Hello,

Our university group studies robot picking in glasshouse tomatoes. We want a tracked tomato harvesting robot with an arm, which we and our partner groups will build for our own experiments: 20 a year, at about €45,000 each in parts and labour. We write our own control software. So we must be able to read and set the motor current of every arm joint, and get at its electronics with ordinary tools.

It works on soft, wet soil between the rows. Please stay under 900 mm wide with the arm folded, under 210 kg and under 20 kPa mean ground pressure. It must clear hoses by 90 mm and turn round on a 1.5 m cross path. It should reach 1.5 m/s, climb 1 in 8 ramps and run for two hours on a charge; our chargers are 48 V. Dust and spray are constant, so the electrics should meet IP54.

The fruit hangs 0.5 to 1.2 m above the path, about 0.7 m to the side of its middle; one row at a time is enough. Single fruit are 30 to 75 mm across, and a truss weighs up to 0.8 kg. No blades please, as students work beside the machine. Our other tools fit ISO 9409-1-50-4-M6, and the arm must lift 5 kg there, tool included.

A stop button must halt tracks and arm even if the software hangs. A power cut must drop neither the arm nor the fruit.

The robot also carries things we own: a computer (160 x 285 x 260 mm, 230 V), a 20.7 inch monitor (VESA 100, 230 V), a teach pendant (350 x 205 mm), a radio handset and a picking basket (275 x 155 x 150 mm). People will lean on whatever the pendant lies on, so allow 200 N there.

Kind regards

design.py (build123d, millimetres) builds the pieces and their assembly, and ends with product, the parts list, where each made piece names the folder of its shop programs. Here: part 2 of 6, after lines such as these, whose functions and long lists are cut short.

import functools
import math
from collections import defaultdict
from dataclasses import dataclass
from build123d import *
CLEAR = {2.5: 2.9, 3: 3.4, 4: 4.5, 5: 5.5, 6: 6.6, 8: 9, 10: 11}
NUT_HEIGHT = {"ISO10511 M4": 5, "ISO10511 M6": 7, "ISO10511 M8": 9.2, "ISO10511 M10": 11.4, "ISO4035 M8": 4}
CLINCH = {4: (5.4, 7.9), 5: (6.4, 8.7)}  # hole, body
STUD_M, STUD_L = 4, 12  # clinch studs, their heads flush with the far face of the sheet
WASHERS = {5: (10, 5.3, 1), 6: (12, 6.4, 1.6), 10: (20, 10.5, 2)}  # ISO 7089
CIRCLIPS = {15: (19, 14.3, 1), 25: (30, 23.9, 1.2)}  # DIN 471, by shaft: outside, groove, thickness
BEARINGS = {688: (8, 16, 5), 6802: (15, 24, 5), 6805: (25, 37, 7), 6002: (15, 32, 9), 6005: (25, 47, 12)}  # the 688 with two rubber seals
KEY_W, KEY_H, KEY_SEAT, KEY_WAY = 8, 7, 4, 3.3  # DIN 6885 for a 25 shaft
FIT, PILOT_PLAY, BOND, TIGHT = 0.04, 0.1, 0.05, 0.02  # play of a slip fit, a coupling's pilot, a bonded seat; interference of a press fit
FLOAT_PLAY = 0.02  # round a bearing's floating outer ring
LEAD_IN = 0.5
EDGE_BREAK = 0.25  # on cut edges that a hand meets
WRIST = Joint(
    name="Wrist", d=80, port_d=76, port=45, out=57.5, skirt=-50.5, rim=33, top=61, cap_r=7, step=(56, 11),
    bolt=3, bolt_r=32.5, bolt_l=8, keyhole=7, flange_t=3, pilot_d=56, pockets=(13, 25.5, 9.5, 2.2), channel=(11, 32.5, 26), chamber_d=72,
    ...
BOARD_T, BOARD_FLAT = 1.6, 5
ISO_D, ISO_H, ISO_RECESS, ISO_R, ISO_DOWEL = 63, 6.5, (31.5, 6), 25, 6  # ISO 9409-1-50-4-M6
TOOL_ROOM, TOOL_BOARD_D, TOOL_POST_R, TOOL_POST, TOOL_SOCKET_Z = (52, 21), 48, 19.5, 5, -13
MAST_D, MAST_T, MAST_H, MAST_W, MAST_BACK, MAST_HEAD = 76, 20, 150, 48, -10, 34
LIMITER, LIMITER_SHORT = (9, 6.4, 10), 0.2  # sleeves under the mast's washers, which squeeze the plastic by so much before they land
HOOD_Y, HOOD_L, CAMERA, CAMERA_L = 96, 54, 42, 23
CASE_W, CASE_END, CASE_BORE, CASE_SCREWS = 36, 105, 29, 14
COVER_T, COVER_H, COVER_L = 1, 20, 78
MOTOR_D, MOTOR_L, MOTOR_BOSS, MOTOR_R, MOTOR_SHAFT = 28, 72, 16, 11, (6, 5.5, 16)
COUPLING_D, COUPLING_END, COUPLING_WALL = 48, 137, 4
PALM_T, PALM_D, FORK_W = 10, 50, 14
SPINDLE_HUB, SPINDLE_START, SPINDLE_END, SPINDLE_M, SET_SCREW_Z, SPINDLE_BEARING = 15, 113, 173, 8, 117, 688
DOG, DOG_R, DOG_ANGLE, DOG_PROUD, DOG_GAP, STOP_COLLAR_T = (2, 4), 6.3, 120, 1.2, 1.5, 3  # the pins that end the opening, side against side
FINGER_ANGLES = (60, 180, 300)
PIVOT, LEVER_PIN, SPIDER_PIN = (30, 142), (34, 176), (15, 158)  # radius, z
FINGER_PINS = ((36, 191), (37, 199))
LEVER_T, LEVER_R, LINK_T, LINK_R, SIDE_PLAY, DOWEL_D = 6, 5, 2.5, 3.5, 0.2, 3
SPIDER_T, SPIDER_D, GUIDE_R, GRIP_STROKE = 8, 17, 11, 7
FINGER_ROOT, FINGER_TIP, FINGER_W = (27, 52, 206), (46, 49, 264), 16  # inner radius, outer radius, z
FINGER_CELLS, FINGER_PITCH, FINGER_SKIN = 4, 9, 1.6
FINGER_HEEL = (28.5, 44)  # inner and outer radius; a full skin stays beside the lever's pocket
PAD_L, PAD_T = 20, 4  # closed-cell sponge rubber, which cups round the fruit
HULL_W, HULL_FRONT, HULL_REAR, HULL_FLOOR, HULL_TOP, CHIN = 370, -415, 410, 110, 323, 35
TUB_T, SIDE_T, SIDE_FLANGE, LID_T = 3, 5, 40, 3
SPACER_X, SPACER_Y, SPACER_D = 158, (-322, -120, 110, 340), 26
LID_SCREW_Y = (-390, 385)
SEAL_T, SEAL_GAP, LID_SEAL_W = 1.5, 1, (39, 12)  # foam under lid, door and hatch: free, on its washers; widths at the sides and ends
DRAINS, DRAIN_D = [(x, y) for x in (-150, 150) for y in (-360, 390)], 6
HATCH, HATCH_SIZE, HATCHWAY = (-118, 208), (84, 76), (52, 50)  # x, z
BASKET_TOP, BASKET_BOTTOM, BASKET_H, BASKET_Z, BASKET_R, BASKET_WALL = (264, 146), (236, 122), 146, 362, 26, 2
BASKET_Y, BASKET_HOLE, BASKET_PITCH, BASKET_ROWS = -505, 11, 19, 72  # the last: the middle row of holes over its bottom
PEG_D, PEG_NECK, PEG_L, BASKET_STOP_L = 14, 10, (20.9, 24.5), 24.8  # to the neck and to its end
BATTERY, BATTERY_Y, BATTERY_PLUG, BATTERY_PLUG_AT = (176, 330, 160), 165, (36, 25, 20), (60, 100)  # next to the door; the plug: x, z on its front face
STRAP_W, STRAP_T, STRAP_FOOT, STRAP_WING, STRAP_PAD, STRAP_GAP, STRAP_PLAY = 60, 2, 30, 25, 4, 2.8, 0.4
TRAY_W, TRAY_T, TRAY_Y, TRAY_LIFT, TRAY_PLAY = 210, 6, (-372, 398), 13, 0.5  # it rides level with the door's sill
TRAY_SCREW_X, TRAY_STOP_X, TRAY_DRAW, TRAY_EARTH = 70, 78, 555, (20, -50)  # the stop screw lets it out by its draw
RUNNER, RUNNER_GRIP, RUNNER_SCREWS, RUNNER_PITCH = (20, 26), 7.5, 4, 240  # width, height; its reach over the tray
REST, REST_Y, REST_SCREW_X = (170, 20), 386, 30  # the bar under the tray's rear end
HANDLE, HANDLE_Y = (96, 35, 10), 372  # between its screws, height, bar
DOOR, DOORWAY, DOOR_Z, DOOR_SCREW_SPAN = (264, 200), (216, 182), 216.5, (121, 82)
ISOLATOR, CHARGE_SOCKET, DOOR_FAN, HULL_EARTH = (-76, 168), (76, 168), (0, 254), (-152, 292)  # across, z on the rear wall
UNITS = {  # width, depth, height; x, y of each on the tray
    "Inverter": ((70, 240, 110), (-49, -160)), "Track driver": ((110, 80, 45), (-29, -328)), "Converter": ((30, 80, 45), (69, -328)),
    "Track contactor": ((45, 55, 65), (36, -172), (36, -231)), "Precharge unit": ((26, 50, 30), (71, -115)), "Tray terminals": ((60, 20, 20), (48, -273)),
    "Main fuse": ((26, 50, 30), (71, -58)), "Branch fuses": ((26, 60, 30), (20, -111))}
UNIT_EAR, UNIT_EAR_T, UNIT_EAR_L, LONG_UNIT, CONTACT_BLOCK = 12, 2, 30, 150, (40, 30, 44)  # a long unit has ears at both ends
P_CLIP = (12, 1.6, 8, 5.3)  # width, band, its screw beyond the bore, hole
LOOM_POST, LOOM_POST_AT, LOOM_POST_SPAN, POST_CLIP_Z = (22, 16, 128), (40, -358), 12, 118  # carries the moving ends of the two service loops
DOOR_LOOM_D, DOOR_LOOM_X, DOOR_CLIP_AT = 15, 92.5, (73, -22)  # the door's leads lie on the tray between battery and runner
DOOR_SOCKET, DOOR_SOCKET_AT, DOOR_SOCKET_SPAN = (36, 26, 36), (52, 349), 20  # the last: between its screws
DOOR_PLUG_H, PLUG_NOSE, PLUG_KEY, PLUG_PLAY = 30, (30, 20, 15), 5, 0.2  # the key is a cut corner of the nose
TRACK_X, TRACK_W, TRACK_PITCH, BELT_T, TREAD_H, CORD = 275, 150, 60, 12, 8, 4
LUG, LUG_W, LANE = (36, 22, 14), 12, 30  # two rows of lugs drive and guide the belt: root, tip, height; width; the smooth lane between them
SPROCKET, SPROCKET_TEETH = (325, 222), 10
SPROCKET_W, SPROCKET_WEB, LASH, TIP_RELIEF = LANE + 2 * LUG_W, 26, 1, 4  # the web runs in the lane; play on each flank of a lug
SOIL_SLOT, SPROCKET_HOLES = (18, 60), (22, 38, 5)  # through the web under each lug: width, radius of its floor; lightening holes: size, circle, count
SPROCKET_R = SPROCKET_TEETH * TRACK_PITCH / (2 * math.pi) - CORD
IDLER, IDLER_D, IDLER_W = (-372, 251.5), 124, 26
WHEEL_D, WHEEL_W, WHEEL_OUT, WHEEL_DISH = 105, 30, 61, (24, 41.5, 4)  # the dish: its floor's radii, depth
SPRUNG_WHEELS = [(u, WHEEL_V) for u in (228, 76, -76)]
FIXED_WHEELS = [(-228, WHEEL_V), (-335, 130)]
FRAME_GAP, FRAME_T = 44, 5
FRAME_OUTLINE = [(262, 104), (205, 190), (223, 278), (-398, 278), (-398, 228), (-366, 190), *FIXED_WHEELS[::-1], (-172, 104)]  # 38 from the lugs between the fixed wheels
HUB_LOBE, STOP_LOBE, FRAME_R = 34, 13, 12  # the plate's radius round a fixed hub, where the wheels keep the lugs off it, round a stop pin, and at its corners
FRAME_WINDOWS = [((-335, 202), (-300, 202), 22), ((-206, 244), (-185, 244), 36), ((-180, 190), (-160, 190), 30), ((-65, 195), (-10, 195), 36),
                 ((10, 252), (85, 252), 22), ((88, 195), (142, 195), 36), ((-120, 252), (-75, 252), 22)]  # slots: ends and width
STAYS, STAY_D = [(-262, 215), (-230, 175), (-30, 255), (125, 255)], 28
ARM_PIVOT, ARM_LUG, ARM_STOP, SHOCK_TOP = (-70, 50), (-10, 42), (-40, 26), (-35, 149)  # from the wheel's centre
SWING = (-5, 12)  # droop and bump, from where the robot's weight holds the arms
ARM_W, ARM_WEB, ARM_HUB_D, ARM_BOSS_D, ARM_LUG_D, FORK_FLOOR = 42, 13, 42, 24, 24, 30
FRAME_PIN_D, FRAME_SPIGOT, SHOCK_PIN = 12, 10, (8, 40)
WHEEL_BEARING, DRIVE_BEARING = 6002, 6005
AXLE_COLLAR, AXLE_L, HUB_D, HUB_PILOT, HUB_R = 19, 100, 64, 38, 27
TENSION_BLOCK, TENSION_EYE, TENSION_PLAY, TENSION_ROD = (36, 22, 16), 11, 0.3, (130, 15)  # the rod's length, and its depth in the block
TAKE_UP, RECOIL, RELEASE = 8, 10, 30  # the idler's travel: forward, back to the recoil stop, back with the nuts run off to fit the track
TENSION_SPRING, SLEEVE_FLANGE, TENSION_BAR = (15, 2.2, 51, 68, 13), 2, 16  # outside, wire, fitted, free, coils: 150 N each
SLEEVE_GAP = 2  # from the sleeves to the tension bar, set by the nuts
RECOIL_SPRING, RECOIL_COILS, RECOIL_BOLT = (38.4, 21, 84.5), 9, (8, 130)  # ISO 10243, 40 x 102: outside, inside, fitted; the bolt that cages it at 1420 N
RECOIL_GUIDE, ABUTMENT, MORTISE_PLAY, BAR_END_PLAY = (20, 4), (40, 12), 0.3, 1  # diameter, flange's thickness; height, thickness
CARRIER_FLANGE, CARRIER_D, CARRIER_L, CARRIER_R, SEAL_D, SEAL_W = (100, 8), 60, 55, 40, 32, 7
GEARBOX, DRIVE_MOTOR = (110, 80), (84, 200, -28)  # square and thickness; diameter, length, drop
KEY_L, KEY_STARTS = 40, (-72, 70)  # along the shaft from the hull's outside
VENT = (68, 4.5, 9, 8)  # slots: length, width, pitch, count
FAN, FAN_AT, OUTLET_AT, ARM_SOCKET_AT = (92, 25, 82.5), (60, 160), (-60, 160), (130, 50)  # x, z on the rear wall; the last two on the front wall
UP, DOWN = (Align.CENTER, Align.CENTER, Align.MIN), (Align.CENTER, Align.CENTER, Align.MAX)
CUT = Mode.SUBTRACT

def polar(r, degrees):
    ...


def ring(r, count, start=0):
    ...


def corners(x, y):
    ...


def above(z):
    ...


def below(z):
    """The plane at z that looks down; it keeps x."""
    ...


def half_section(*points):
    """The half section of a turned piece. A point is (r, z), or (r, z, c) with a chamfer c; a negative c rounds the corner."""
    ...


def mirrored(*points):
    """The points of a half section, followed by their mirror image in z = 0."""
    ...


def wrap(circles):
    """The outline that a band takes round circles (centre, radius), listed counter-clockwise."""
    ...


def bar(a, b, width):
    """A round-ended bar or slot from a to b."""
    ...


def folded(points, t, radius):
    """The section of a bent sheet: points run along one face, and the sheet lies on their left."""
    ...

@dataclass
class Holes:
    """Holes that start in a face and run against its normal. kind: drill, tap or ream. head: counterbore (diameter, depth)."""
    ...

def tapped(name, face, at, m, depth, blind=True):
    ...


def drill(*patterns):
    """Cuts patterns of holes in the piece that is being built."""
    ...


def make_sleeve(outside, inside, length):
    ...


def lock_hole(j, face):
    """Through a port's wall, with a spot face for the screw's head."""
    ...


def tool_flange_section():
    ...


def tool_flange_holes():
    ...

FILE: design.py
def make_tool_flange():
    with BuildPart() as flange:
        revolve(tool_flange_section(), Axis.Z)
        drill(*tool_flange_holes(), lock_hole(WRIST, Plane.XY))
    return flange.part


def make_tool_board():
    with BuildPart() as board:
        with BuildSketch():
            Circle(TOOL_BOARD_D / 2)
            with Locations(*ring(TOOL_POST_R, 2, 45)):
                Circle(1.6, mode=CUT)
        extrude(amount=BOARD_T)
    return board.part


# ================================================================ gripper
CASE_CORNERS = corners(CASE_SCREWS, CASE_SCREWS)
MAST_DOWEL = polar(ISO_R, 225)
CASE_BACK_SCREWS = [p for p in CASE_CORNERS if max(p) > 0]  # the dowel takes the fourth corner
CAMERA_SCREWS = [(x, HOOD_Y) for x in (-10, 10)]
COVER_SCREWS = (MAST_T + 14, CASE_END - 16)
COVER_SCREW_Y = -CASE_W / 2 + 6
CAMERA_Z = MAST_T + HOOD_L - CAMERA_L  # its face is flush with the hood's mouth
CAMERA_PLUG_Z = CAMERA_Z + 11
LEADS_Z = MAST_T + 9
MAST_GRIP = LIMITER[2] + LIMITER_SHORT


def make_mast():
    """Adapter disc and camera mast in one."""
    neck, foot = MAST_D / 2 + 4, CASE_W / 2 + 3
    with BuildPart() as mast:
        Cylinder(MAST_D / 2, MAST_T, align=UP)
        with Locations((0, MAST_H / 2, 0)):
            Box(MAST_W, MAST_H, MAST_T, align=UP)
        with Locations((0, (MAST_H + neck) / 2, 0)):
            Box(MAST_W, MAST_H - neck, -MAST_BACK, align=DOWN)
        with Locations((0, MAST_H - MAST_HEAD / 2 + 1, (MAST_T + MAST_BACK) / 2 - 2)):
            Box(MAST_W + 6, MAST_HEAD - 6, MAST_T - MAST_BACK + 10)
        for side in (-1, 1):
            with BuildSketch(Plane.YZ.offset(side * 13)):  # gussets over the motor case
                Polygon((foot, MAST_T), (foot + 29, MAST_T), (foot + 6, MAST_T + 26), (foot, MAST_T + 26), align=None)
            extrude(amount=3, both=True)
            with BuildSketch(Plane.YZ.offset(side * MAST_W / 2)):  # flutes in the flanks
                with Locations((neck + 36, 5)):
                    SlotOverall(62, 12)
            extrude(amount=5, both=True, mode=CUT)
        with Locations((0, neck + 54, MAST_BACK)):  # hollow back
            Box(MAST_W - 18, MAST_H - neck - 12, 2 * (MAST_T - MAST_BACK - 6), mode=CUT)
        Cylinder((ISO_RECESS[0] - 0.3) / 2, ISO_RECESS[1] - 2, align=DOWN)  # pilot in the ISO 9409 recess
        with Locations(above(MAST_T)):
            Cylinder((CASE_BORE - 0.3) / 2, 3, align=UP)
        drill(Holes("flange screws", above(MAST_T), ring(ISO_R, 4), LIMITER[0] + 0.2, MAST_T, head=(WASHERS[6][0] + 0.8, MAST_T - MAST_GRIP)),
              Holes("dowel", above(7), [MAST_DOWEL], ISO_DOWEL + 0.2, 7),
              Holes("case screws", below(0), [(x, -y) for x, y in CASE_BACK_SCREWS], CLEAR[3], MAST_T, head=(6.2, 6)),
              Holes("camera screws", above(MAST_T), CAMERA_SCREWS, CLEAR[3], 7))
    return mast.part


def make_camera_hood():
    floor = CAMERA_Z - 3
    with BuildPart() as hood:
        with BuildSketch(above(MAST_T)), Locations((0, HOOD_Y)):
            RectangleRounded(CAMERA + 5, CAMERA + 5, 6)
        extrude(amount=HOOD_L)
        with BuildSketch(above(CAMERA_Z)), Locations((0, HOOD_Y)):
            RectangleRounded(CAMERA + 0.6, CAMERA + 0.6, 4)
        extrude(amount=CAMERA_L, mode=CUT)
        with BuildSketch(above(floor)):  # hollow behind the camera, with a pillar round each screw
            with Locations((0, HOOD_Y)):
                RectangleRounded(CAMERA + 0.6, CAMERA + 0.6, 4)
            with Locations(*CAMERA_SCREWS):
                Circle(4, mode=CUT)
        extrude(amount=MAST_T - floor, mode=CUT)
        drill(Holes("camera screws", above(CAMERA_Z), CAMERA_SCREWS, CLEAR[3], CAMERA_Z - MAST_T),
              Holes("plug", Plane((CAMERA / 2 + 3, HOOD_Y, CAMERA_PLUG_Z), z_dir=(1, 0, 0)), [(0, 0)], 12, 4))
    return hood.part


CAMERA_THREADS = tapped("camera screws", below(CAMERA_Z), [(x, -y) for x, y in CAMERA_SCREWS], 3, 4.5, blind=False)


def make_camera():
    front = CAMERA_Z + CAMERA_L
    with BuildPart() as camera:
        with BuildSketch(above(CAMERA_Z)), Locations((0, HOOD_Y)):
            RectangleRounded(CAMERA, CAMERA, 5)
        extrude(amount=CAMERA_L)
        drill(CAMERA_THREADS, Holes("lenses", above(front), [(x, HOOD_Y) for x in (-9, 9)], 11, 1.5))
    return camera.part


def case_side(side):
    return Plane((side * CASE_W / 2, 0, 0), (0, 0, 1), (side, 0, 0))


def motor_case_holes():
    return (tapped("mast screws", below(MAST_T), [(x, -y) for x, y in CASE_BACK_SCREWS], 3, 7), tapped("palm screws", above(CASE_END), CASE_CORNERS, 3, 8),
            *[tapped("cover screws", case_side(s), [(z, -s * COVER_SCREW_Y) for z in COVER_SCREWS], 3, 5.5) for s in (-1, 1)],
            Holes("leads", Plane((0, CASE_W / 2, LEADS_Z), (1, 0, 0), (0, 1, 0)), [(0, 0)], 8, 6))


def make_motor_case():
    with BuildPart() as case:
        with BuildSketch(above(MAST_T)):
            RectangleRounded(CASE_W, CASE_W, 2)
            Circle(CASE_BORE / 2, mode=CUT)
        extrude(amount=CASE_END - MAST_T)
        drill(*motor_case_holes())
    return case.part


def make_motor_cover():
    w = CASE_W / 2 + COVER_T
    with BuildPart() as cover:
        extrude(above(CASE_END - COVER_L - 3) * folded([(-w, COVER_H - w), (-w, -w), (w, -w), (w, COVER_H - w)], COVER_T, 1), COVER_L, (0, 0, 1))
        drill(Holes("screws", case_side(1).offset(COVER_T), [(z, -COVER_SCREW_Y) for z in COVER_SCREWS], CLEAR[3], 2 * w))
    return cover.part


MOTOR_THREADS = tapped("motor screws", above(CASE_END), ring(MOTOR_R, 4), 3, 5, blind=False)


def make_grip_motor():
    with BuildPart() as motor:
        end = CASE_END - MOTOR_L
        revolve(half_section((0, end), (MOTOR_D / 2 - 0.15, end, 1), (MOTOR_D / 2 - 0.15, end + 45), (MOTOR_D / 2, end + 45), (MOTOR_D / 2, CASE_END),
                             (MOTOR_BOSS / 2, CASE_END), (MOTOR_BOSS / 2, CASE_END + 2), (3.05, CASE_END + 2), (3.05, CASE_END - 8), (0, CASE_END - 8)), Axis.Z)
        with Locations((0, -8, end)):  # the plug on its encoder board
            Box(14, 5, 6, align=DOWN)
        drill(MOTOR_THREADS)
    return motor.part


def make_grip_motor_shaft():
    d, flat, length = MOTOR_SHAFT
    with BuildPart() as shaft:
        with Locations(above(CASE_END + length)):
            Cylinder(d / 2 - 0.01, length + 7.9, align=DOWN)
        with Locations((flat, 0, CASE_END + length)):
            Box(d, d, 12, align=DOWN, mode=CUT)
    return shaft.part


def make_coupling():
    """Joins the motor to the palm, round the spindle's hub. Sealant closes its joints with case and palm, and the case's with the mast."""
    r, seat = COUPLING_D / 2, CASE_END + COUPLING_WALL
    with BuildPart() as coupling:
        revolve(half_section((MOTOR_BOSS / 2 + 0.15, CASE_END), (r, CASE_END, -1), (r + 2, CASE_END + 10, -8), (r + 2, COUPLING_END - 10, -8),
                             (r, COUPLING_END, -1), (MOTOR_R + 3.5, COUPLING_END), (MOTOR_R + 3.5, seat), (MOTOR_BOSS / 2 + 0.15, seat)), Axis.Z)
        drill(Holes("motor screws", above(seat), MOTOR_THREADS.at, CLEAR[3], COUPLING_WALL),
              Holes("palm screws", above(COUPLING_END), CASE_CORNERS, CLEAR[3], COUPLING_END - CASE_END))
    return coupling.part


def spindle_section():
    hub, r, back = SPINDLE_HUB / 2, SPINDLE_M / 2, COUPLING_END + PALM_T
    depth = CASE_END + MOTOR_SHAFT[2] + 1
    return half_section((MOTOR_SHAFT[0] / 2, SPINDLE_START, 0.3), (hub, SPINDLE_START, LEAD_IN), (hub, COUPLING_END - 1, LEAD_IN), (r + 1.2, COUPLING_END - 1),
                        (r + 1.2, COUPLING_END), (r, COUPLING_END), (r, back - 4), (r - 0.9, back - 4), (r - 0.9, back - 1), (r, back - 1),
                        (r, SPINDLE_END, 0.9), (0, SPINDLE_END), (0, depth), (MOTOR_SHAFT[0] / 2, depth))


SET_SCREW_HOLE = tapped("set screw", Plane((SPINDLE_HUB / 2, 0, SET_SCREW_Z), z_dir=(1, 0, 0)), [(0, 0)], 3, 5.5, blind=False)


def make_spindle():
    with BuildPart() as spindle:
        revolve(spindle_section(), Axis.Z)
        drill(SET_SCREW_HOLE)
    return spindle.part


def finger_plane(angle):
    """x outward, y along the tool, z along the finger's pins."""
    return Plane((0, 0, 0), (*polar(1, angle), 0), (*polar(1, angle - 90), 0))


def palm_outline():
    with BuildSketch(mode=Mode.PRIVATE) as outline:
        Circle(PALM_D / 2)
        for angle in FINGER_ANGLES:
            with Locations(Rot(0, 0, angle)), Locations((PIVOT[0] - 5, 0)):
                Rectangle(20, FORK_W)
        fillet(outline.vertices().filter_by(lambda v: Vector(v).length < PALM_D / 2 + 0.1), 3)
        for angle in FINGER_ANGLES:
            width = LEVER_T + 2 * SIDE_PLAY
            add(Rot(0, 0, angle) * bar((PIVOT[0] - LEVER_R - 1, 0), (PIVOT[0] + 12, 0), width), mode=CUT)
    return outline.sketch_local


def palm_holes():
    top = above(COUPLING_END + PALM_T)
    return (Holes("palm screws", top, CASE_CORNERS, CLEAR[3], PALM_T, head=(6, 3.5)), Holes("spindle", top, [(0, 0)], 13, PALM_T),
            Holes("guide pin", top, [(GUIDE_R, 0)], DOWEL_D - TIGHT, PALM_T, "ream"),
            *[Holes("finger pivot", finger_plane(a).offset(FORK_W / 2), [PIVOT], DOWEL_D - TIGHT, FORK_W, "ream") for a in FINGER_ANGLES])


def make_palm():
    _, outer, width = BEARINGS[SPINDLE_BEARING]
    with BuildPart() as palm:
        extrude(above(COUPLING_END) * palm_outline(), PALM_T, (0, 0, 1))
        with Locations(above(COUPLING_END)):
            Cylinder((outer + FLOAT_PLAY) / 2, width, align=UP, mode=CUT)  # slides over the bearing, so that no press force reaches the motor
            Cone(outer / 2 + LEAD_IN, outer / 2, LEAD_IN, align=UP, mode=CUT)
        drill(*palm_holes())
    return palm.part


def spider_outline():
    with BuildSketch(mode=Mode.PRIVATE) as outline:
        Circle(SPIDER_D / 2)
        for angle in FINGER_ANGLES:
            with Locations(Rot(0, 0, angle)), Locations((SPIDER_PIN[0] - 4, 0)):
                Rectangle(16, LEVER_T)
        add(bar((0, 0), (GUIDE_R, 0), 7))
        fillet(outline.vertices().filter_by(lambda v: Vector(v).length < SPIDER_D / 2 + 0.1), 1.6)
    return outline.sketch_local


def spider_holes():
    top = above(SPIDER_PIN[1] + SPIDER_T / 2)
    return (tapped("spindle", top, [(0, 0)], SPINDLE_M, SPIDER_T, blind=False), Holes("guide pin", top, [(GUIDE_R, 0)], DOWEL_D + 0.1, SPIDER_T, "ream"),
            Holes("dog", top, [polar(DOG_R, DOG_ANGLE)], DOG[0] - TIGHT, SPIDER_T, "ream"),
            *[Holes("link pin", finger_plane(a).offset(LEVER_T / 2), [SPIDER_PIN], DOWEL_D + 0.05, LEVER_T, "ream") for a in FINGER_ANGLES])


def make_spider():
    """The spindle's nut; its three arms pull the links."""
    with BuildPart() as spider:
        extrude(above(SPIDER_PIN[1] - SPIDER_T / 2) * spider_outline(), SPIDER_T, (0, 0, 1))
        drill(*spider_holes())
    return spider.part


STOP_COLLAR_Z = SPIDER_PIN[1] + SPIDER_T / 2 + DOG_GAP
COLLAR_DOG = polar(DOG_R, DOG_ANGLE + 2 * math.degrees(math.asin(DOG[0] / 2 / DOG_R)))


def stop_collar_holes():
    top = above(STOP_COLLAR_Z + STOP_COLLAR_T)
    return tapped("spindle", top, [(0, 0)], SPINDLE_M, STOP_COLLAR_T, blind=False), Holes("dog", top, [COLLAR_DOG], DOG[0] - TIGHT, STOP_COLLAR_T, "ream")


def make_stop_collar():
    """Locked on the spindle by a thin nut. Its pin meets the spider's from the side, so the thread can't jam."""
    with BuildPart() as collar:
        with Locations(above(STOP_COLLAR_Z)):
            Cylinder(SPIDER_D / 2, STOP_COLLAR_T, align=UP)
        drill(*stop_collar_holes())
    return collar.part


def lever_holes():
    top = above(LEVER_T / 2)
    return (Holes("pivot and link pin", top, [PIVOT, LEVER_PIN], DOWEL_D + 0.05, LEVER_T, "ream"),
            Holes("finger pins", top, list(FINGER_PINS), DOWEL_D - TIGHT, LEVER_T, "ream"))


def make_lever():
    with BuildPart() as lever:
        extrude(above(-LEVER_T / 2) * bar(PIVOT, FINGER_PINS[1], 2 * LEVER_R), LEVER_T, (0, 0, 1))
        drill(*lever_holes())
    return lever.part


LINK_HOLES = Holes("pins", above(LINK_T), [SPIDER_PIN, LEVER_PIN], DOWEL_D - TIGHT, LINK_T, "ream")


def make_link():
    with BuildPart() as link:
        extrude(bar(SPIDER_PIN, LEVER_PIN, 2 * LINK_R), LINK_T, (0, 0, 1))
        drill(LINK_HOLES)
    return link.part


FINGER_KNEE = FINGER_TIP[2] - PAD_L  # from here on the inner flank runs parallel to the tool's axis


def finger_edge(side, z):
    """The radius of the finger's inner (0) or outer (1) flank at z."""
    end = (FINGER_KNEE, FINGER_TIP[2])[side]
    return FINGER_ROOT[side] + (FINGER_TIP[side] - FINGER_ROOT[side]) * (z - FINGER_ROOT[2]) / (end - FINGER_ROOT[2])


def make_finger():
    """Two thin flanks with ribs between them. Its pad stands parallel on the largest fruit, and leans inward as it closes."""
    (inner, outer, root), tip, heel, skin = FINGER_ROOT, FINGER_TIP[2], FINGER_PINS[0][1] - 5, FINGER_SKIN
    with BuildPart() as finger:
        with BuildSketch():
            Polygon((FINGER_HEEL[0], heel), (FINGER_HEEL[1], heel), (outer, root), (FINGER_TIP[1], tip), (FINGER_TIP[0], tip), (FINGER_TIP[0], FINGER_KNEE),
                    (inner, root), align=None)
            for k in range(FINGER_CELLS):
                low = root + 2 + FINGER_PITCH * k
                high = low + FINGER_PITCH - skin
                Polygon((finger_edge(0, low) + skin, low), (finger_edge(1, low) - skin, low), (finger_edge(1, high) - skin, high),
                        (finger_edge(0, high) + skin, high), align=None, mode=CUT)
        extrude(amount=FINGER_W / 2, both=True)
        extrude(bar(PIVOT, FINGER_PINS[1], 2 * LEVER_R + 0.3), LEVER_T / 2 + 0.15, (0, 0, 1), both=True, mode=CUT)
        drill(Holes("pins", above(FINGER_W / 2), list(FINGER_PINS), DOWEL_D + 0.3, FINGER_W))
    return finger.part


def pad_place():
    return Plane((FINGER_TIP[0], FINGER_KNEE + PAD_L / 2, 0), (0, 1, 0), (-1, 0, 0)).location


def make_pad():
    with BuildPart() as pad:
        with BuildSketch():
            RectangleRounded(PAD_L, FINGER_W, 2)
        extrude(amount=PAD_T)
    return pad.part


# ================================================================ running gear
def track_circles():
    """What the track lies on, counter-clockwise from the sprocket."""
    return [(SPROCKET, SPROCKET_R), (IDLER, IDLER_D / 2), (FIXED_WHEELS[1], WHEEL_D / 2), (FIXED_WHEELS[0], WHEEL_D / 2), (SPRUNG_WHEELS[0], WHEEL_D / 2)]


def track_outline(out):
    return wrap([(centre, r + out) for centre, r in track_circles()])


@functools.cache
def track_links(phase):
    """A place on the belt's inner face for each pitch: x along the belt, z outward. Phase 0 is the tooth behind the sprocket."""
    cord = track_outline(CORD).outer_wire()
    count, start = round(cord.length / TRACK_PITCH), cord.param_at_point((SPROCKET[0] + SPROCKET_R + CORD, SPROCKET[1], 0))
    links = []
    for k in range(count):
        where = (start + (k + phase) / count) % 1
        point, along = cord.position_at(where), cord.tangent_at(where)
        out = Vector(along.Y, -along.X)
        out *= 1 if out.dot(point - Vector(0, SPROCKET[1] - 50)) > 0 else -1
        links.append(Plane(point - out * CORD, Vector(0, 0, 1).cross(out), out).location)
    return links


def lug_flank(z, play=0):
    """A point on a lug's flank, seen from the side: x along the belt, z outward from its inner face."""
    root, tip, height = LUG
    return root / 2 + play + z * (root - tip) / 2 / height, z


def make_track():
    with BuildPart() as track:
        extrude(track_outline(BELT_T) - track_outline(0), TRACK_W / 2, (0, 0, 1), both=True)
        with BuildPart(mode=Mode.PRIVATE) as cleat:
            with BuildSketch(Plane.XZ):
                Polygon((-6, BELT_T - 2), (6, BELT_T - 2), (3, BELT_T + TREAD_H - 1), (-3, BELT_T + TREAD_H - 1), align=None)
            extrude(amount=TRACK_W / 2 - 1, both=True)
            with Locations((0, 0, BELT_T - 2)):
                Box(20, 30, TREAD_H + 2, align=UP)
        with BuildPart(mode=Mode.PRIVATE) as grousers:
            for side in (-1, 1):
                with Locations(Pos(0, side * 53, BELT_T - 3) * Rot(0, 0, side * 48)):
                    Box(30, 8, TREAD_H + 1, align=UP)
        with BuildPart(mode=Mode.PRIVATE) as lugs:
            flank = [lug_flank(-LUG[2]), lug_flank(1)]
            for side in (-1, 1):
                with BuildSketch(Plane.XZ.offset(side * (LANE + LUG_W) / 2)):
                    Polygon(*flank, *[(-x, z) for x, z in reversed(flank)], align=None)
                extrude(amount=LUG_W / 2, both=True)
        add([at * part.part for at in track_links(0.5) for part in (cleat, lugs)] + [at * grousers.part for at in track_links(0)])
    return track.part


def sprocket_section(bored=True):
    r = BEARINGS[DRIVE_BEARING][0] / 2
    bore = [(r, SPROCKET_W, LEAD_IN), (r, 0, LEAD_IN)] if bored else [(0, SPROCKET_W), (0, 0)]
    return half_section((SPROCKET_R, 0, LEAD_IN), (SPROCKET_R, SPROCKET_W, LEAD_IN), *bore)


GAP_ANGLES = [360 * (k + 0.5) / SPROCKET_TEETH for k in range(SPROCKET_TEETH)]
LIGHTENING_HOLES = Holes("lightening holes", above(SPROCKET_W), ring(SPROCKET_HOLES[1], SPROCKET_HOLES[2], 180), SPROCKET_HOLES[0], SPROCKET_W)
CLAMPING_HOLES = Holes("clamping holes", above(SPROCKET_W), ring(SPROCKET_HOLES[1], SPROCKET_HOLES[2]), CLEAR[6], SPROCKET_W)


def soil_slot():
    width, floor = SOIL_SLOT
    return bar((floor + width / 2, 0), (SPROCKET_R + width / 2, 0), width)

def lug_pocket():
    """The room of a lug between two teeth, on the x axis; its flanks run into the slot, and flare at the tips of the teeth."""
    root, relief = lug_flank(-2 * LUG[2], LASH), lug_flank(-TIP_RELIEF, LASH)
    flank = [root, relief, shifted(relief, (3 * TIP_RELIEF, 2 * TIP_RELIEF)), shifted(relief, (3 * TIP_RELIEF, 4 * TIP_RELIEF))]
    with BuildSketch(mode=Mode.PRIVATE) as pocket:
        Polygon(*[(SPROCKET_R + z, -x) for x, z in flank], *[(SPROCKET_R + z, x) for x, z in reversed(flank)], align=None)
    return pocket.face()


def make_sprocket():
    """Its teeth drive both rows of lugs; the belt presses soil into the slots, which are open at both ends."""
    bore, deep = BEARINGS[DRIVE_BEARING][0], (SPROCKET_W - SPROCKET_WEB) / 2
    with BuildPart() as sprocket:
        revolve(sprocket_section(), Axis.Z)
        for z in (0, SPROCKET_W - deep):
            extrude([Pos(0, 0, z) * Rot(0, 0, a) * lug_pocket() for a in GAP_ANGLES], deep, (0, 0, 1), mode=CUT)
        extrude([Rot(0, 0, a) * soil_slot() for a in GAP_ANGLES], SPROCKET_W, (0, 0, 1), mode=CUT)
        Box(bore / 2 + KEY_WAY, KEY_W, SPROCKET_W, align=(Align.MIN, Align.CENTER, Align.MIN), mode=CUT)
        drill(LIGHTENING_HOLES, CLAMPING_HOLES)
    return sprocket.part


SPROCKET_SEAT = TRACK_X - HULL_W / 2 - SPROCKET_W / 2
SHAFT_ENDS = (-SIDE_T - GEARBOX[1], SPROCKET_SEAT + SPROCKET_W - 0.5)
CARRIER_SEATS = (0, CARRIER_L - SEAL_W - 2 - BEARINGS[DRIVE_BEARING][2])
_, CLIP_GROOVE, CLIP_T = CIRCLIPS[BEARINGS[DRIVE_BEARING][0]]
DRIVE_SHAFT_THREAD = tapped("end screw", above(SHAFT_ENDS[1]), [(0, 0)], 8, 16)


def drive_shaft_section():
    bore, _, width = BEARINGS[DRIVE_BEARING]
    r, collar = bore / 2, CARRIER_SEATS[1] + width
    return half_section((0, SHAFT_ENDS[0]), (r - FIT / 2, SHAFT_ENDS[0], 1), (r - FIT / 2, -CLIP_T - 0.1), (CLIP_GROOVE / 2, -CLIP_T - 0.1), (CLIP_GROOVE / 2, 0),
                        (r, 0), (r, collar), (SEAL_D / 2, collar, 1), (SEAL_D / 2, SPROCKET_SEAT, LEAD_IN), (r - FIT / 2, SPROCKET_SEAT),
                        (r - FIT / 2, SHAFT_ENDS[1], LEAD_IN), (0, SHAFT_ENDS[1]))


def key_floor():
    """The keyseats' floor; its x runs along the shaft."""
    return Plane((BEARINGS[DRIVE_BEARING][0] / 2 - KEY_SEAT, 0, 0), (0, 0, 1), (1, 0, 0))


def key_outline(start):
    return bar((start + KEY_W / 2, 0), (start + KEY_L - KEY_W / 2, 0), KEY_W)


def make_drive_shaft():
    with BuildPart() as shaft:
        revolve(drive_shaft_section(), Axis.Z)
        extrude([key_floor() * key_outline(start) for start in KEY_STARTS], KEY_SEAT, (1, 0, 0), mode=CUT)
        drill(DRIVE_SHAFT_THREAD)
    return shaft.part


def make_key():
    with BuildPart() as key:
        extrude(key_outline(0), KEY_H, (0, 0, 1))
    return key.part


def carrier_section():
    _, outer, width = BEARINGS[DRIVE_BEARING]
    r, (flange, t), bore = CARRIER_D / 2, CARRIER_FLANGE, (outer - TIGHT) / 2
    return half_section((bore, 0.5 - SIDE_T, LEAD_IN), (r - 0.1, 0.5 - SIDE_T, LEAD_IN), (r - 0.1, 0), (flange / 2, 0), (flange / 2, t, LEAD_IN), (r, t, -2),
                        (r, CARRIER_L, 1), (bore, CARRIER_L, LEAD_IN), (bore, CARRIER_SEATS[1]), (bore - 2.5, CARRIER_SEATS[1]), (bore - 2.5, width), (bore, width))


CARRIER_HOLES = Holes("gearbox screws", above(CARRIER_FLANGE[1]), ring(CARRIER_R, 4, 45), CLEAR[8], CARRIER_FLANGE[1])


def make_bearing_carrier():
    with BuildPart() as carrier:
        revolve(carrier_section(), Axis.Z)
        drill(CARRIER_HOLES)
    return carrier.part


def gearbox_threads():
    return [tapped("flange", face, CARRIER_HOLES.at, 8, 14, blind=False) for face in (above(GEARBOX[1] / 2), below(-GEARBOX[1] / 2))]


def make_track_motor():
    """Right-angle gearbox, motor and brake; it mounts on either face."""
    (side, t), (d, length, drop) = GEARBOX, DRIVE_MOTOR
    with BuildPart() as unit:
        with BuildSketch(), Locations((0, -10)):
            RectangleRounded(side, side + 20, 12)
        extrude(amount=t / 2, both=True)
        with Locations(Plane((-side / 2, drop, 0), z_dir=(-1, 0, 0))):
            Box(t - 4, t - 4, 12, align=UP)
            Cylinder(d / 2 - 4, length - 45, align=UP)
            Cylinder(d / 2 - 8, length, align=UP)
        Cylinder(20.1, t, mode=CUT)
        Cylinder(32.1, 40.2, mode=CUT)
        drill(*gearbox_threads())
    return unit.part


def make_track_motor_output():
    bore = BEARINGS[DRIVE_BEARING][0]
    with BuildPart() as sleeve:
        Cylinder(20, GEARBOX[1])
        Cylinder(32, 40)  # its gear wheel
        with BuildSketch():
            Circle(bore / 2)
            Rectangle(bore / 2 + KEY_WAY, KEY_W, align=(Align.MIN, Align.CENTER))
        extrude(amount=GEARBOX[1] / 2, both=True, mode=CUT)
    return sleeve.part


def shifted(centre, offset):
    return centre[0] + offset[0], centre[1] + offset[1]


def frame_pins():
    return [shifted(wheel, p) for wheel in SPRUNG_WHEELS for p in (ARM_PIVOT, ARM_STOP, SHOCK_TOP)]


FRAME_PIN_HOLES = Holes("pins", above(FRAME_T), frame_pins(), FRAME_SPIGOT, FRAME_T, "ream")
TENSION_NUT = TENSION_BLOCK[0] - TENSION_EYE + RELEASE - SLEEVE_GAP  # along the rod, from the idler's axle
SPRING_START = TENSION_NUT + NUT_HEIGHT["ISO10511 M6"] + SLEEVE_FLANGE
SPRING_END = SPRING_START + TENSION_SPRING[2]
RECOIL_START = SPRING_END + TENSION_BAR + RECOIL_GUIDE[1]
RECOIL_END = RECOIL_START + RECOIL_SPRING[2]
BAR_TRAVEL = RECOIL - SLEEVE_GAP
ROD_W = FRAME_GAP / 2 + FRAME_T + TENSION_PLAY + TENSION_BLOCK[2] / 2


def make_frame_plate():
    with BuildPart() as plate:
        with BuildSketch():
            Polygon(*FRAME_OUTLINE, align=None)
            with Locations(*FIXED_WHEELS):
                Circle(HUB_LOBE)
            fillet(edges().filter_by(GeomType.LINE).vertices(), FRAME_R)
            add([bar(shifted(wheel, ARM_PIVOT), shifted(wheel, ARM_STOP), 2 * STOP_LOBE) for wheel in SPRUNG_WHEELS])
            add([bar(*w) for w in FRAME_WINDOWS], mode=CUT)
            add(bar(shifted(IDLER, (0.15 - TAKE_UP, 0)), shifted(IDLER, (RELEASE, 0)), BEARINGS[WHEEL_BEARING][0] + 0.3), mode=CUT)
            with Locations(shifted(IDLER, (SPRING_END + (TENSION_BAR + BAR_TRAVEL) / 2, 0))):
                Rectangle(TENSION_BAR + BAR_TRAVEL + 2 * BAR_END_PLAY, TENSION_BAR + MORTISE_PLAY, mode=CUT)  # masked and greased
            with Locations(shifted(IDLER, (RECOIL_END + ABUTMENT[1], 0))):
                Rectangle(ABUTMENT[1] + 2 * MORTISE_PLAY, TENSION_BAR + 2 * MORTISE_PLAY, align=(Align.MAX, Align.CENTER), mode=CUT)
        extrude(amount=FRAME_T)
        top = above(FRAME_T)
        drill(FRAME_PIN_HOLES, Holes("stays", top, STAYS, CLEAR[10], FRAME_T), Holes("hubs", top, FIXED_WHEELS, HUB_PILOT + 0.3, FRAME_T),
              Holes("hub screws", top, [shifted(w, p) for w in FIXED_WHEELS for p in ring(HUB_R, 3, 90)], CLEAR[5], FRAME_T))
    return plate.part


STAY_LENGTHS = (FRAME_GAP, TRACK_X - FRAME_GAP / 2 - FRAME_T - HULL_W / 2)


def spacer_section(d, bore, length):
    return half_section((bore / 2, 0), (d / 2, 0, LEAD_IN), (d / 2, length, LEAD_IN), (bore / 2, length))


def make_spacer(d, bore, length):
    with BuildPart() as spacer:
        revolve(spacer_section(d, bore, length), Axis.Z)
    return spacer.part


def frame_pin_section(short=0):
    spigot, body, end = (FRAME_SPIGOT - FIT) / 2, (FRAME_PIN_D - 0.06) / 2, FRAME_GAP / 2 + FRAME_T - short
    return half_section(*mirrored((0, -end), (spigot, -end, LEAD_IN), (spigot, -FRAME_GAP / 2), (body, -FRAME_GAP / 2, 0.2)))


def make_frame_pin():
    """Stop or shock absorber pin, shut in between the frame plates."""
    with BuildPart() as pin:
        revolve(frame_pin_section(), Axis.Z)
    return pin.part


PIVOT_PIN_SHORT = 0.5  # of each plate's outer face, so that the washers clamp the plates


def pivot_pin_holes():
    end = FRAME_GAP / 2 + FRAME_T - PIVOT_PIN_SHORT
    return [tapped("plate screw", face, [(0, 0)], 5, 12.5) for face in (above(end), below(-end))]


def make_pivot_pin():
    """Carries a swing arm, and ties the two frame plates together."""
    with BuildPart() as pin:
        revolve(frame_pin_section(PIVOT_PIN_SHORT), Axis.Z)
        drill(*pivot_pin_holes())
    return pin.part


BEARING_SPAN = ARM_W / 2 - BEARINGS[WHEEL_BEARING][2]  # the wheel bearings' inner faces from the middle
ARM_BUSH = (14, 9, 20, 1)  # outside, length, flange, its thickness
FORK_GAP = ARM_W - 2 * ARM_WEB  # between the two cheeks that carry the shock absorber's lower eye
SHOCK_PIN_HOLE = Holes("shock absorber's pin", above(ARM_W / 2), [ARM_LUG], SHOCK_PIN[0] - TIGHT, ARM_W, "ream")


def swing_arm_outline():
    return wrap([((0, 0), ARM_HUB_D / 2), (ARM_LUG, ARM_LUG_D / 2), (ARM_PIVOT, ARM_BOSS_D / 2), (shifted(ARM_STOP, (-2, -12)), 13)])


def fork_outline():
    """Hub and fork, as wide as the frame allows."""
    return wrap([((0, 0), ARM_HUB_D / 2), (ARM_LUG, ARM_LUG_D / 2)])


def stop_slot(swing=SWING):
    """The stop pin runs in it from one end of the swing to the other."""
    arm = Vector(ARM_STOP) - Vector(ARM_PIVOT)
    with BuildSketch(mode=Mode.PRIVATE) as slot:
        SlotArc(Edge.make_three_point_arc(*[Vector(ARM_PIVOT) + arm.rotate(Axis.Z, -a) for a in (swing[1], 0, swing[0])]), FRAME_PIN_D + 0.2)
    return slot.face()


def make_swing_arm(swing=SWING):
    _, outer, width = BEARINGS[WHEEL_BEARING]
    with BuildPart() as arm:
        extrude(above(-ARM_W / 2) * (swing_arm_outline() - stop_slot(swing)), ARM_WEB, (0, 0, 1))
        extrude(fork_outline(), ARM_W / 2, (0, 0, 1), both=True)
        with Locations((ARM_LUG[0], FORK_FLOOR)):
            Box(ARM_HUB_D, ARM_HUB_D, FORK_GAP, align=(Align.CENTER, Align.MIN, Align.CENTER), mode=CUT)
        with Locations(ARM_PIVOT):
            Cylinder(ARM_BOSS_D / 2, ARM_W)
            Cylinder(ARM_BUSH[0] / 2, ARM_W, mode=CUT)
        Cylinder(outer / 2 - 2, ARM_W, mode=CUT)
        with Locations(above(ARM_W / 2), below(-ARM_W / 2)):
            Cylinder((outer - TIGHT) / 2, width, align=DOWN, mode=CUT)
        drill(SHOCK_PIN_HOLE)
    return arm.part


def make_arm_bush():
    outside, length, flange, t = ARM_BUSH
    with BuildPart() as bush:
        revolve(half_section((FRAME_PIN_D / 2, t - length), (outside / 2, t - length, 0.4), (outside / 2, 0), (flange / 2, 0), (flange / 2, t - 0.1),
                             (FRAME_PIN_D / 2, t - 0.1)), Axis.Z)
    return bush.part


def make_shock_absorber():
    """A coil-over unit between its eyes: the lower at the origin, the upper along y with a sleeve as wide as the frame."""
    length = math.dist(ARM_LUG, SHOCK_TOP)
    with BuildPart() as shock:
        with Locations(Plane((0, 0, 0), z_dir=(0, 1, 0))):
            Cylinder(4, length, align=UP)
            with Locations((0, 0, 48)):
                Cylinder(9, length - 58, align=UP)
            with Locations((0, 0, 21), (0, 0, length - 19)):
                Cylinder(14, 3, align=UP)
            with Locations(*[(0, 0, 26 + 8.5 * k) for k in range(8)]):
                Cylinder(13, 4, align=UP)
        Cylinder(8.5, FORK_GAP - 0.4)
        Cylinder(SHOCK_PIN[0] / 2 + 0.03, FORK_GAP, mode=CUT)
        with Locations((0, length, 0)):
            Cylinder(9, FRAME_GAP - 0.4)
            Cylinder(FRAME_PIN_D / 2, FRAME_GAP, mode=CUT)
    return shock.part


def bearing_bores(half):
    """The inside of a hub with a wheel bearing at each end, from -half to the middle."""
    outer = (BEARINGS[WHEEL_BEARING][1] - TIGHT) / 2
    return [(round(outer) - 2, -BEARING_SPAN), (outer, -BEARING_SPAN), (outer, -half, LEAD_IN)]


def wheel_hub_section():
    half = FRAME_GAP / 2
    return half_section(*mirrored(*bearing_bores(half + 3), (HUB_PILOT / 2, -half - 3, LEAD_IN), (HUB_PILOT / 2, -half), (HUB_D / 2, -half, LEAD_IN)))


def wheel_hub_holes():
    return (tapped("plate screws", above(FRAME_GAP / 2), ring(HUB_R, 3, 90), 5, 11), tapped("plate screws", below(-FRAME_GAP / 2), ring(HUB_R, 3, -90), 5, 11))


def make_wheel_hub():
    with BuildPart() as hub:
        revolve(wheel_hub_section(), Axis.Z)
        drill(*wheel_hub_holes())
    return hub.part


IDLER_AXLE_L = FRAME_GAP + 2 * FRAME_T + 2 * TENSION_PLAY


def axle_section(length):
    r = BEARINGS[WHEEL_BEARING][0] / 2
    return half_section(*mirrored((0, -length / 2), (r, -length / 2, LEAD_IN), (r, -BEARING_SPAN), (AXLE_COLLAR / 2, -BEARING_SPAN)))


def axle_holes(length):
    return [tapped("end screw", face, [(0, 0)], 6, 14) for face in (above(length / 2), below(-length / 2))]


def make_axle(length):
    with BuildPart() as axle:
        revolve(axle_section(length), Axis.Z)
        drill(*axle_holes(length))
    return axle.part


WHEEL_SCREW_SEAT = AXLE_L / 2 + 4


def road_wheel_section(dished=True):
    r, out, inside, bore = WHEEL_D / 2, WHEEL_OUT, WHEEL_OUT - WHEEL_W, BEARINGS[WHEEL_BEARING][0] / 2 + FIT / 2
    inner, outer, depth = WHEEL_DISH
    face = [(outer + depth, out), (outer, out - depth), (inner, out - depth)] if dished else [(inner - depth, out)]
    return half_section((bore, ARM_W / 2, 0.3), (10, ARM_W / 2), (10, inside - 5), (15, inside), (r, inside, -3), (r, out, -3), *face, (inner - depth - 1, out + 1),
                        (5.5, out + 1), (5.5, WHEEL_SCREW_SEAT), (CLEAR[6] / 2, WHEEL_SCREW_SEAT), (CLEAR[6] / 2, AXLE_L / 2 + 0.5), (bore, AXLE_L / 2 + 0.5))


def make_road_wheel():
    with BuildPart() as wheel:
        revolve(road_wheel_section(), Axis.Z)
    return wheel.part


def idler_section():
    half = ARM_W / 2
    return half_section(*mirrored(*bearing_bores(half), (21, -half, LEAD_IN), (21, -IDLER_W / 2), (IDLER_D / 2, -IDLER_W / 2, -2)))


IDLER_HOLES = Holes("lightening holes", above(IDLER_W / 2), ring(39, 6), 25, IDLER_W)


def make_idler():
    with BuildPart() as idler:
        revolve(idler_section(), Axis.Z)
        drill(IDLER_HOLES)
    return idler.part


def tension_block_holes():
    length, _, t = TENSION_BLOCK
    return (Holes("axle screw", above(t), [(0, 0)], CLEAR[6], t),
            tapped("rod", Plane((length - TENSION_EYE, 0, t / 2), (0, 1, 0), (1, 0, 0)), [(0, 0)], 6, TENSION_ROD[1] + 1.5))


def make_tension_block():
    length, width, t = TENSION_BLOCK
    with BuildPart() as block:
        with Locations((length / 2 - TENSION_EYE, 0)):
            Box(length, width, t, align=UP)
        drill(*tension_block_holes())
    return block.part


TENSION_BAR_L = 2 * math.ceil(ROD_W + TENSION_SPRING[0] / 2)
TENSION_BAR_HOLES = (Holes("rods", Plane.YZ.offset(TENSION_BAR / 2), [(0, -ROD_W), (0, ROD_W)], CLEAR[6], TENSION_BAR),
                     Holes("recoil bolt", Plane.YZ.offset(TENSION_BAR / 2), [(0, 0)], CLEAR[RECOIL_BOLT[0]], TENSION_BAR))


def make_tension_bar():
    """Slides in both frame plates; the idler's two springs stand on its ends, and the recoil spring backs its middle."""
    with BuildPart() as cross_bar:
        Box(TENSION_BAR, TENSION_BAR, TENSION_BAR_L)
        drill(*TENSION_BAR_HOLES)
    return cross_bar.part


def spring_guide_section(m, d, length, flange_d, flange_t):
    bore = CLEAR[m] / 2
    return half_section((bore, -flange_t), (flange_d / 2, -flange_t, 0.3), (flange_d / 2, 0), (d / 2, 0), (d / 2, length, LEAD_IN), (bore, length))


def recoil_sleeve_section():
    outside, wire, fitted, _, _ = TENSION_SPRING
    return spring_guide_section(6, math.floor(outside - 2 * wire), fitted - SLEEVE_GAP, outside, SLEEVE_FLANGE)


def make_recoil_sleeve():
    """Seats and guides a spring, and lands on the tension bar when the track pulls the idler back."""
    with BuildPart() as sleeve:
        revolve(recoil_sleeve_section(), Axis.Z)
    return sleeve.part


def make_tension_spring():
    outside, wire, fitted, _, _ = TENSION_SPRING
    return make_sleeve(outside, outside - 2 * wire, fitted)


def recoil_guide_section():
    (outside, _, fitted), (d, flange_t) = RECOIL_SPRING, RECOIL_GUIDE
    return spring_guide_section(RECOIL_BOLT[0], d, fitted - BAR_TRAVEL, outside, flange_t)


def make_recoil_guide():
    """Seats and guides the recoil spring, and ends the recoil on the abutment."""
    with BuildPart() as guide:
        revolve(recoil_guide_section(), Axis.Z)
    return guide.part


def make_recoil_spring():
    outside, inside, fitted = RECOIL_SPRING
    pitch = fitted / RECOIL_COILS
    with BuildPart() as spring:
        with BuildSketch(Plane.XZ):
            with Locations((inside / 2, 0)):
                Rectangle((outside - inside) / 2, fitted, align=Align.MIN)
            with Locations([(outside / 2, k * pitch) for k in range(1, RECOIL_COILS)]):
                Rectangle(0.3 * (outside - inside), 0.35 * pitch, mode=CUT)
        revolve(axis=Axis.Z)
    return spring.part


ABUTMENT_THREAD = tapped("recoil bolt", above(ABUTMENT[1]), [(0, 0)], RECOIL_BOLT[0], ABUTMENT[1], blind=False)


def make_recoil_abutment():
    """Backs the recoil spring; its two tenons sit in the frame plates."""
    height, t = ABUTMENT
    with BuildPart() as abutment:
        with BuildSketch():
            RectangleRounded(FRAME_GAP - 2 * MORTISE_PLAY, height, 3)
            RectangleRounded(FRAME_GAP + 2 * FRAME_T, TENSION_BAR, 2 * LEAD_IN)
        extrude(amount=t)
        drill(ABUTMENT_THREAD)
    return abutment.part


# ================================================================ hull
FLOOR = HULL_FLOOR + TUB_T
LID_TOP = HULL_TOP + SEAL_GAP + LID_T
NOSE = Plane((0, HULL_FRONT, 0), (1, 0, 0), (0, -1, 0))
TAIL = Plane((0, HULL_REAR, 0), (-1, 0, 0), (0, 1, 0))
TUB_LINE = [(HULL_FRONT, HULL_TOP), (HULL_FRONT, HULL_FLOOR + CHIN), (HULL_FRONT + CHIN, HULL_FLOOR), (HULL_REAR, HULL_FLOOR), (HULL_REAR, HULL_TOP)]
HATCH_SCREWS = [shifted(HATCH, p) for p in corners(HATCH_SIZE[0] / 2 - 8, HATCH_SIZE[1] / 2 - 8)]
BASKET_LOW = BASKET_Z - BASKET_H
PEG_DROP = (BASKET_HOLE - PEG_NECK) / 2
PEGS = [(side * 2 * BASKET_PITCH, BASKET_LOW + BASKET_ROWS + BASKET_PITCH + PEG_DROP) for side in (-1, 1)]
BASKET_STOPS = [(side * 2.5 * BASKET_PITCH, BASKET_LOW + BASKET_ROWS - 1.5 * BASKET_PITCH) for side in (-1, 1)]
TRAY_TOP, STRAP_TOP = FLOOR + TRAY_LIFT + TRAY_T, BATTERY[2] + STRAP_GAP
LOOM_POST_PLACE, DOOR_CLIP_PLACE = Pos(*LOOM_POST_AT, TRAY_TOP), Pos(*DOOR_CLIP_AT, TRAY_TOP) * Rot(0, 0, 180)
TRAY_SCREWS = [(side * TRAY_SCREW_X, REST_Y) for side in (-1, 1)]
TRAY_STOP = (TRAY_STOP_X, REST_Y - (REST[1] + 6) / 2 - TRAY_DRAW)
HANDLE_SCREWS = [(side * HANDLE[0] / 2, HANDLE_Y) for side in (-1, 1)]
RUNNER_X = TRAY_W / 2 - RUNNER_GRIP + RUNNER[0] / 2
RUNNER_SCREW_Y = [RUNNER_PITCH * (k - (RUNNER_SCREWS - 1) / 2) for k in range(RUNNER_SCREWS)]  # from its middle
BELLY_SCREWS = [(side * RUNNER_X, sum(TRAY_Y) / 2 + y) for side in (-1, 1) for y in RUNNER_SCREW_Y] + [(side * REST_SCREW_X, REST_Y) for side in (-1, 1)]
DOOR_SCREWS = [(side * DOOR_SCREW_SPAN[0], DOOR_Z + row * DOOR_SCREW_SPAN[1]) for side in (-1, 1) for row in (-1, 0, 1)]
STRAP_SCREWS = [(x, BATTERY_Y + y) for x, y in corners(18, BATTERY[1] / 2 + STRAP_T + STRAP_FOOT - 12)]
SPACERS = [(side * SPACER_X, y) for side in (-1, 1) for y in SPACER_Y]
MIDDLE_SPACERS = [(8, y) for y in SPACER_Y[:2]]
LID_SCREWS = [(side * SPACER_X, y) for side in (-1, 1) for y in LID_SCREW_Y]


def ear_rows(depth):
    return [side * (depth - UNIT_EAR_L - 10) / 2 for side in (-1, 1)] if depth > LONG_UNIT else [0]


def unit_screws(size, *middles):
    return [shifted(at, (side * (size[0] + UNIT_EAR) / 2, y)) for at in middles for y in ear_rows(size[1]) for side in (-1, 1)]


def make_unit(size):
    """A boxed electric unit with mounting ears; wide ones have cooling fins."""
    width, depth, height = size
    with BuildPart() as unit:
        with BuildSketch():
            RectangleRounded(width, depth, 3)
        extrude(amount=height)
        with Locations(*[(0, y) for y in ear_rows(depth)]):
            Box(width + 2 * UNIT_EAR, min(depth - 8, UNIT_EAR_L), UNIT_EAR_T, align=UP)
        if width > 100:
            with Locations(above(height)), GridLocations(14, 1, int(width / 14) - 1, 1):
                Box(7, depth - 24, 5, align=DOWN, mode=CUT)
        drill(Holes("ears", above(UNIT_EAR_T), unit_screws(size, (0, 0)), CLEAR[4], UNIT_EAR_T))
    return unit.part


def fan_screws(at):
    return [shifted(at, p) for p in corners(FAN[2] / 2, FAN[2] / 2)]


def vents(face, middles, t):
    """Cuts banks of slots, too narrow for a finger, in the sheet that is being built."""
    length, width, pitch, count = VENT
    slots = [face * Pos(*middle) * at * bar(((width - length) / 2, 0), ((length - width) / 2, 0), width) for middle in middles for at in GridLocations(1, pitch, 1, count).local_locations]
    extrude(slots, t, -face.z_dir, mode=CUT)


def make_hull_tub(broken=True):
    with BuildPart() as tub:
        extrude(Plane.YZ * folded(TUB_LINE, TUB_T, TUB_T), HULL_W / 2 - SIDE_T, (1, 0, 0), both=True)
        if broken:
            chamfer((tub.faces().filter_by(Axis.X) + tub.faces().group_by(Axis.Z)[-1]).edges(), EDGE_BREAK)
        with BuildSketch(NOSE), Locations(HATCH):
            RectangleRounded(*HATCHWAY, 6)
        extrude(amount=-TUB_T, mode=CUT)
        with BuildSketch(TAIL), Locations((0, DOOR_Z)):
            RectangleRounded(*DOORWAY, 3)
        extrude(amount=-TUB_T, mode=CUT)
        drill(Holes("hatch", NOSE, HATCH_SCREWS, CLINCH[4][0], TUB_T), Holes("basket", NOSE, PEGS + BASKET_STOPS, CLEAR[5], TUB_T),
              Holes("door", TAIL, DOOR_SCREWS, CLINCH[4][0], TUB_T), Holes("earth stud", TAIL, [HULL_EARTH], STUD_M, TUB_T),
              Holes("runners and rest", above(FLOOR), BELLY_SCREWS, CLEAR[5], TUB_T), Holes("drains", above(FLOOR), DRAINS, DRAIN_D, TUB_T))
    return tub.part


def post_clip_seat(side):
    return Plane((side * LOOM_POST[0] / 2, 0, POST_CLIP_Z), (0, 1, 0), (side, 0, 0))


def loom_post_holes():
    return (tapped("tray screws", below(0), [(side * LOOM_POST_SPAN / 2, 0) for side in (-1, 1)], 5, 11.5),
            tapped("clip screws", post_clip_seat(1), [(0, 0)], 5, LOOM_POST[0], blind=False))


def make_loom_post():
    """Holds the service loops above the tray's front end, so that they trail clear of its units and of the gear motors."""
    with BuildPart() as post:
        Box(*LOOM_POST, align=UP)
        drill(*loom_post_holes())
    return post.part


def clip_eye(d):
    """The middle of a P-clip's bore, x and z from the foot of its screw."""
    return -d / 2 - P_CLIP[2], d / 2 + P_CLIP[1]


def make_p_clip(d):
    """Drawn closed; the leads run along y."""
    (width, band, _, hole), (x, z) = P_CLIP, clip_eye(d)
    with BuildPart() as clip:
        with BuildSketch(Plane.XZ):
            with Locations((x, 0)):
                Rectangle(width / 2 - x, 2 * band, align=(Align.MIN, Align.MIN))
            with Locations((x, z)):
                Circle(d / 2 + band)
                Circle(d / 2, mode=CUT)
        extrude(amount=width / 2, both=True)
        drill(Holes("screw", above(2 * band), [(0, 0)], hole, 2 * band))
    return clip.part


DOOR_SOCKET_THREADS = tapped("tray screws", below(0), [(side * DOOR_SOCKET_SPAN / 2, 0) for side in (-1, 1)], 5, 10, blind=False)


def plug_nose(play=0):
    with BuildSketch(mode=Mode.PRIVATE) as nose:
        Rectangle(PLUG_NOSE[0] + play, PLUG_NOSE[1] + play)
        chamfer(nose.vertices().sort_by_distance((*PLUG_NOSE[:2], 0))[0], PLUG_KEY)
    return above(DOOR_SOCKET[2]) * nose.sketch_local


def make_door_socket():
    """Its leads come in from the side, through a cord grip."""
    with BuildPart() as socket:
        with BuildSketch():
            RectangleRounded(*DOOR_SOCKET[:2], 3)
        extrude(amount=DOOR_SOCKET[2])
        extrude(plug_nose(PLUG_PLAY), PLUG_NOSE[2] + PLUG_PLAY, (0, 0, -1), mode=CUT)
        drill(DOOR_SOCKET_THREADS)
    return socket.part


def make_door_plug():
    with BuildPart() as plug:
        with BuildSketch(above(DOOR_SOCKET[2])):
            RectangleRounded(*DOOR_SOCKET[:2], 3)
        extrude(amount=DOOR_PLUG_H)
        extrude(plug_nose(), PLUG_NOSE[2], (0, 0, -1))
    return plug.part


def tray_holes():
    units = [p for unit in UNITS.values() for p in unit_screws(*unit)]
    socket, loom = [shifted(DOOR_SOCKET_AT, p) for p in DOOR_SOCKET_THREADS.at], [shifted(LOOM_POST_AT, p) for p in loom_post_holes()[0].at]
    return (tapped("units, strap and earth", above(TRAY_TOP), units + STRAP_SCREWS + [TRAY_EARTH], 4, TRAY_T, blind=False),
            tapped("stop screw", above(TRAY_TOP), [TRAY_STOP], 6, TRAY_T, blind=False),
            Holes("rest", above(TRAY_TOP), TRAY_SCREWS, CLEAR[5], TRAY_T),
            Holes("handle, door socket and loom post", below(TRAY_TOP - TRAY_T), [(x, -y) for x, y in HANDLE_SCREWS + socket + loom], CLEAR[5], TRAY_T, sink=11.4),
            tapped("clip", above(TRAY_TOP), [DOOR_CLIP_AT], 5, TRAY_T, blind=False))


def make_tray():
    """A drawer for the battery and the electrics; it runs out between the gear motors until its stop screw meets the rest.
    The battery, its plug, its strap's screws and both fuse blocks then stand outside the hull, and 215 of the tray stay in the runners."""
    with BuildPart() as tray:
        with BuildSketch(above(TRAY_TOP - TRAY_T)), Locations((0, sum(TRAY_Y) / 2)):
            RectangleRounded(TRAY_W, TRAY_Y[1] - TRAY_Y[0], 6)
        extrude(amount=TRAY_T)
        drill(*tray_holes())
    return tray.part


RUNNER_L = TRAY_Y[1] - TRAY_Y[0]
RUNNER_THREADS = tapped("belly screws", below(0), [(0, y) for y in RUNNER_SCREW_Y], 5, 10.5)


def runner_profile():
    """x across, y up; the slot opens toward -x."""
    (width, height), low = RUNNER, TRAY_LIFT
    side, floor, high = width / 2, RUNNER_GRIP + TRAY_PLAY - width / 2, low + TRAY_T + TRAY_PLAY
    return [(-side, 0), (side, 0), (side, height), (-side, height), (-side, high), (floor, high), (floor, low), (-side, low)]


def make_runner():
    """Carries an edge of the tray, and holds it down when it is drawn out."""
    with BuildPart() as runner:
        with BuildSketch(Plane.XZ):
            Polygon(*runner_profile(), align=None)
        extrude(amount=RUNNER_L / 2, both=True)
        drill(RUNNER_THREADS)
    return runner.part


REST_THREADS = tapped("tray and belly screws", above(TRAY_LIFT), [(side * x, 0) for side in (-1, 1) for x in (TRAY_SCREW_X, REST_SCREW_X)], 5, TRAY_LIFT, blind=False)


def make_tray_rest():
    with BuildPart() as rest:
        Box(*REST, TRAY_LIFT, align=UP)
        drill(REST_THREADS)
    return rest.part


HANDLE_THREADS = tapped("screws", below(0), [(x, 0) for x, _ in HANDLE_SCREWS], 5, 10, blind=False)


def make_handle():
    span, height, d = HANDLE
    with BuildPart() as handle:
        with BuildLine(Plane.XZ):
            FilletPolyline((-span / 2, 0), (-span / 2, height), (span / 2, height), (span / 2, 0), radius=1.5 * d)
        with BuildSketch(), Locations((-span / 2, 0)):
            Circle(d / 2)
        sweep()
        drill(HANDLE_THREADS)
    return handle.part


def make_seal(middle, outside, inside, washers, washer_d):
    """A foam frame, drawn unsqueezed; the washers in its holes set how far it is squeezed."""
    with BuildPart() as seal:
        with BuildSketch():
            with Locations(middle):
                RectangleRounded(*outside, 5)
                RectangleRounded(*inside, 3, mode=CUT)
            with Locations(*washers):
                Circle(washer_d / 2 + 0.2, mode=CUT)
        extrude(amount=SEAL_T)
    return seal.part
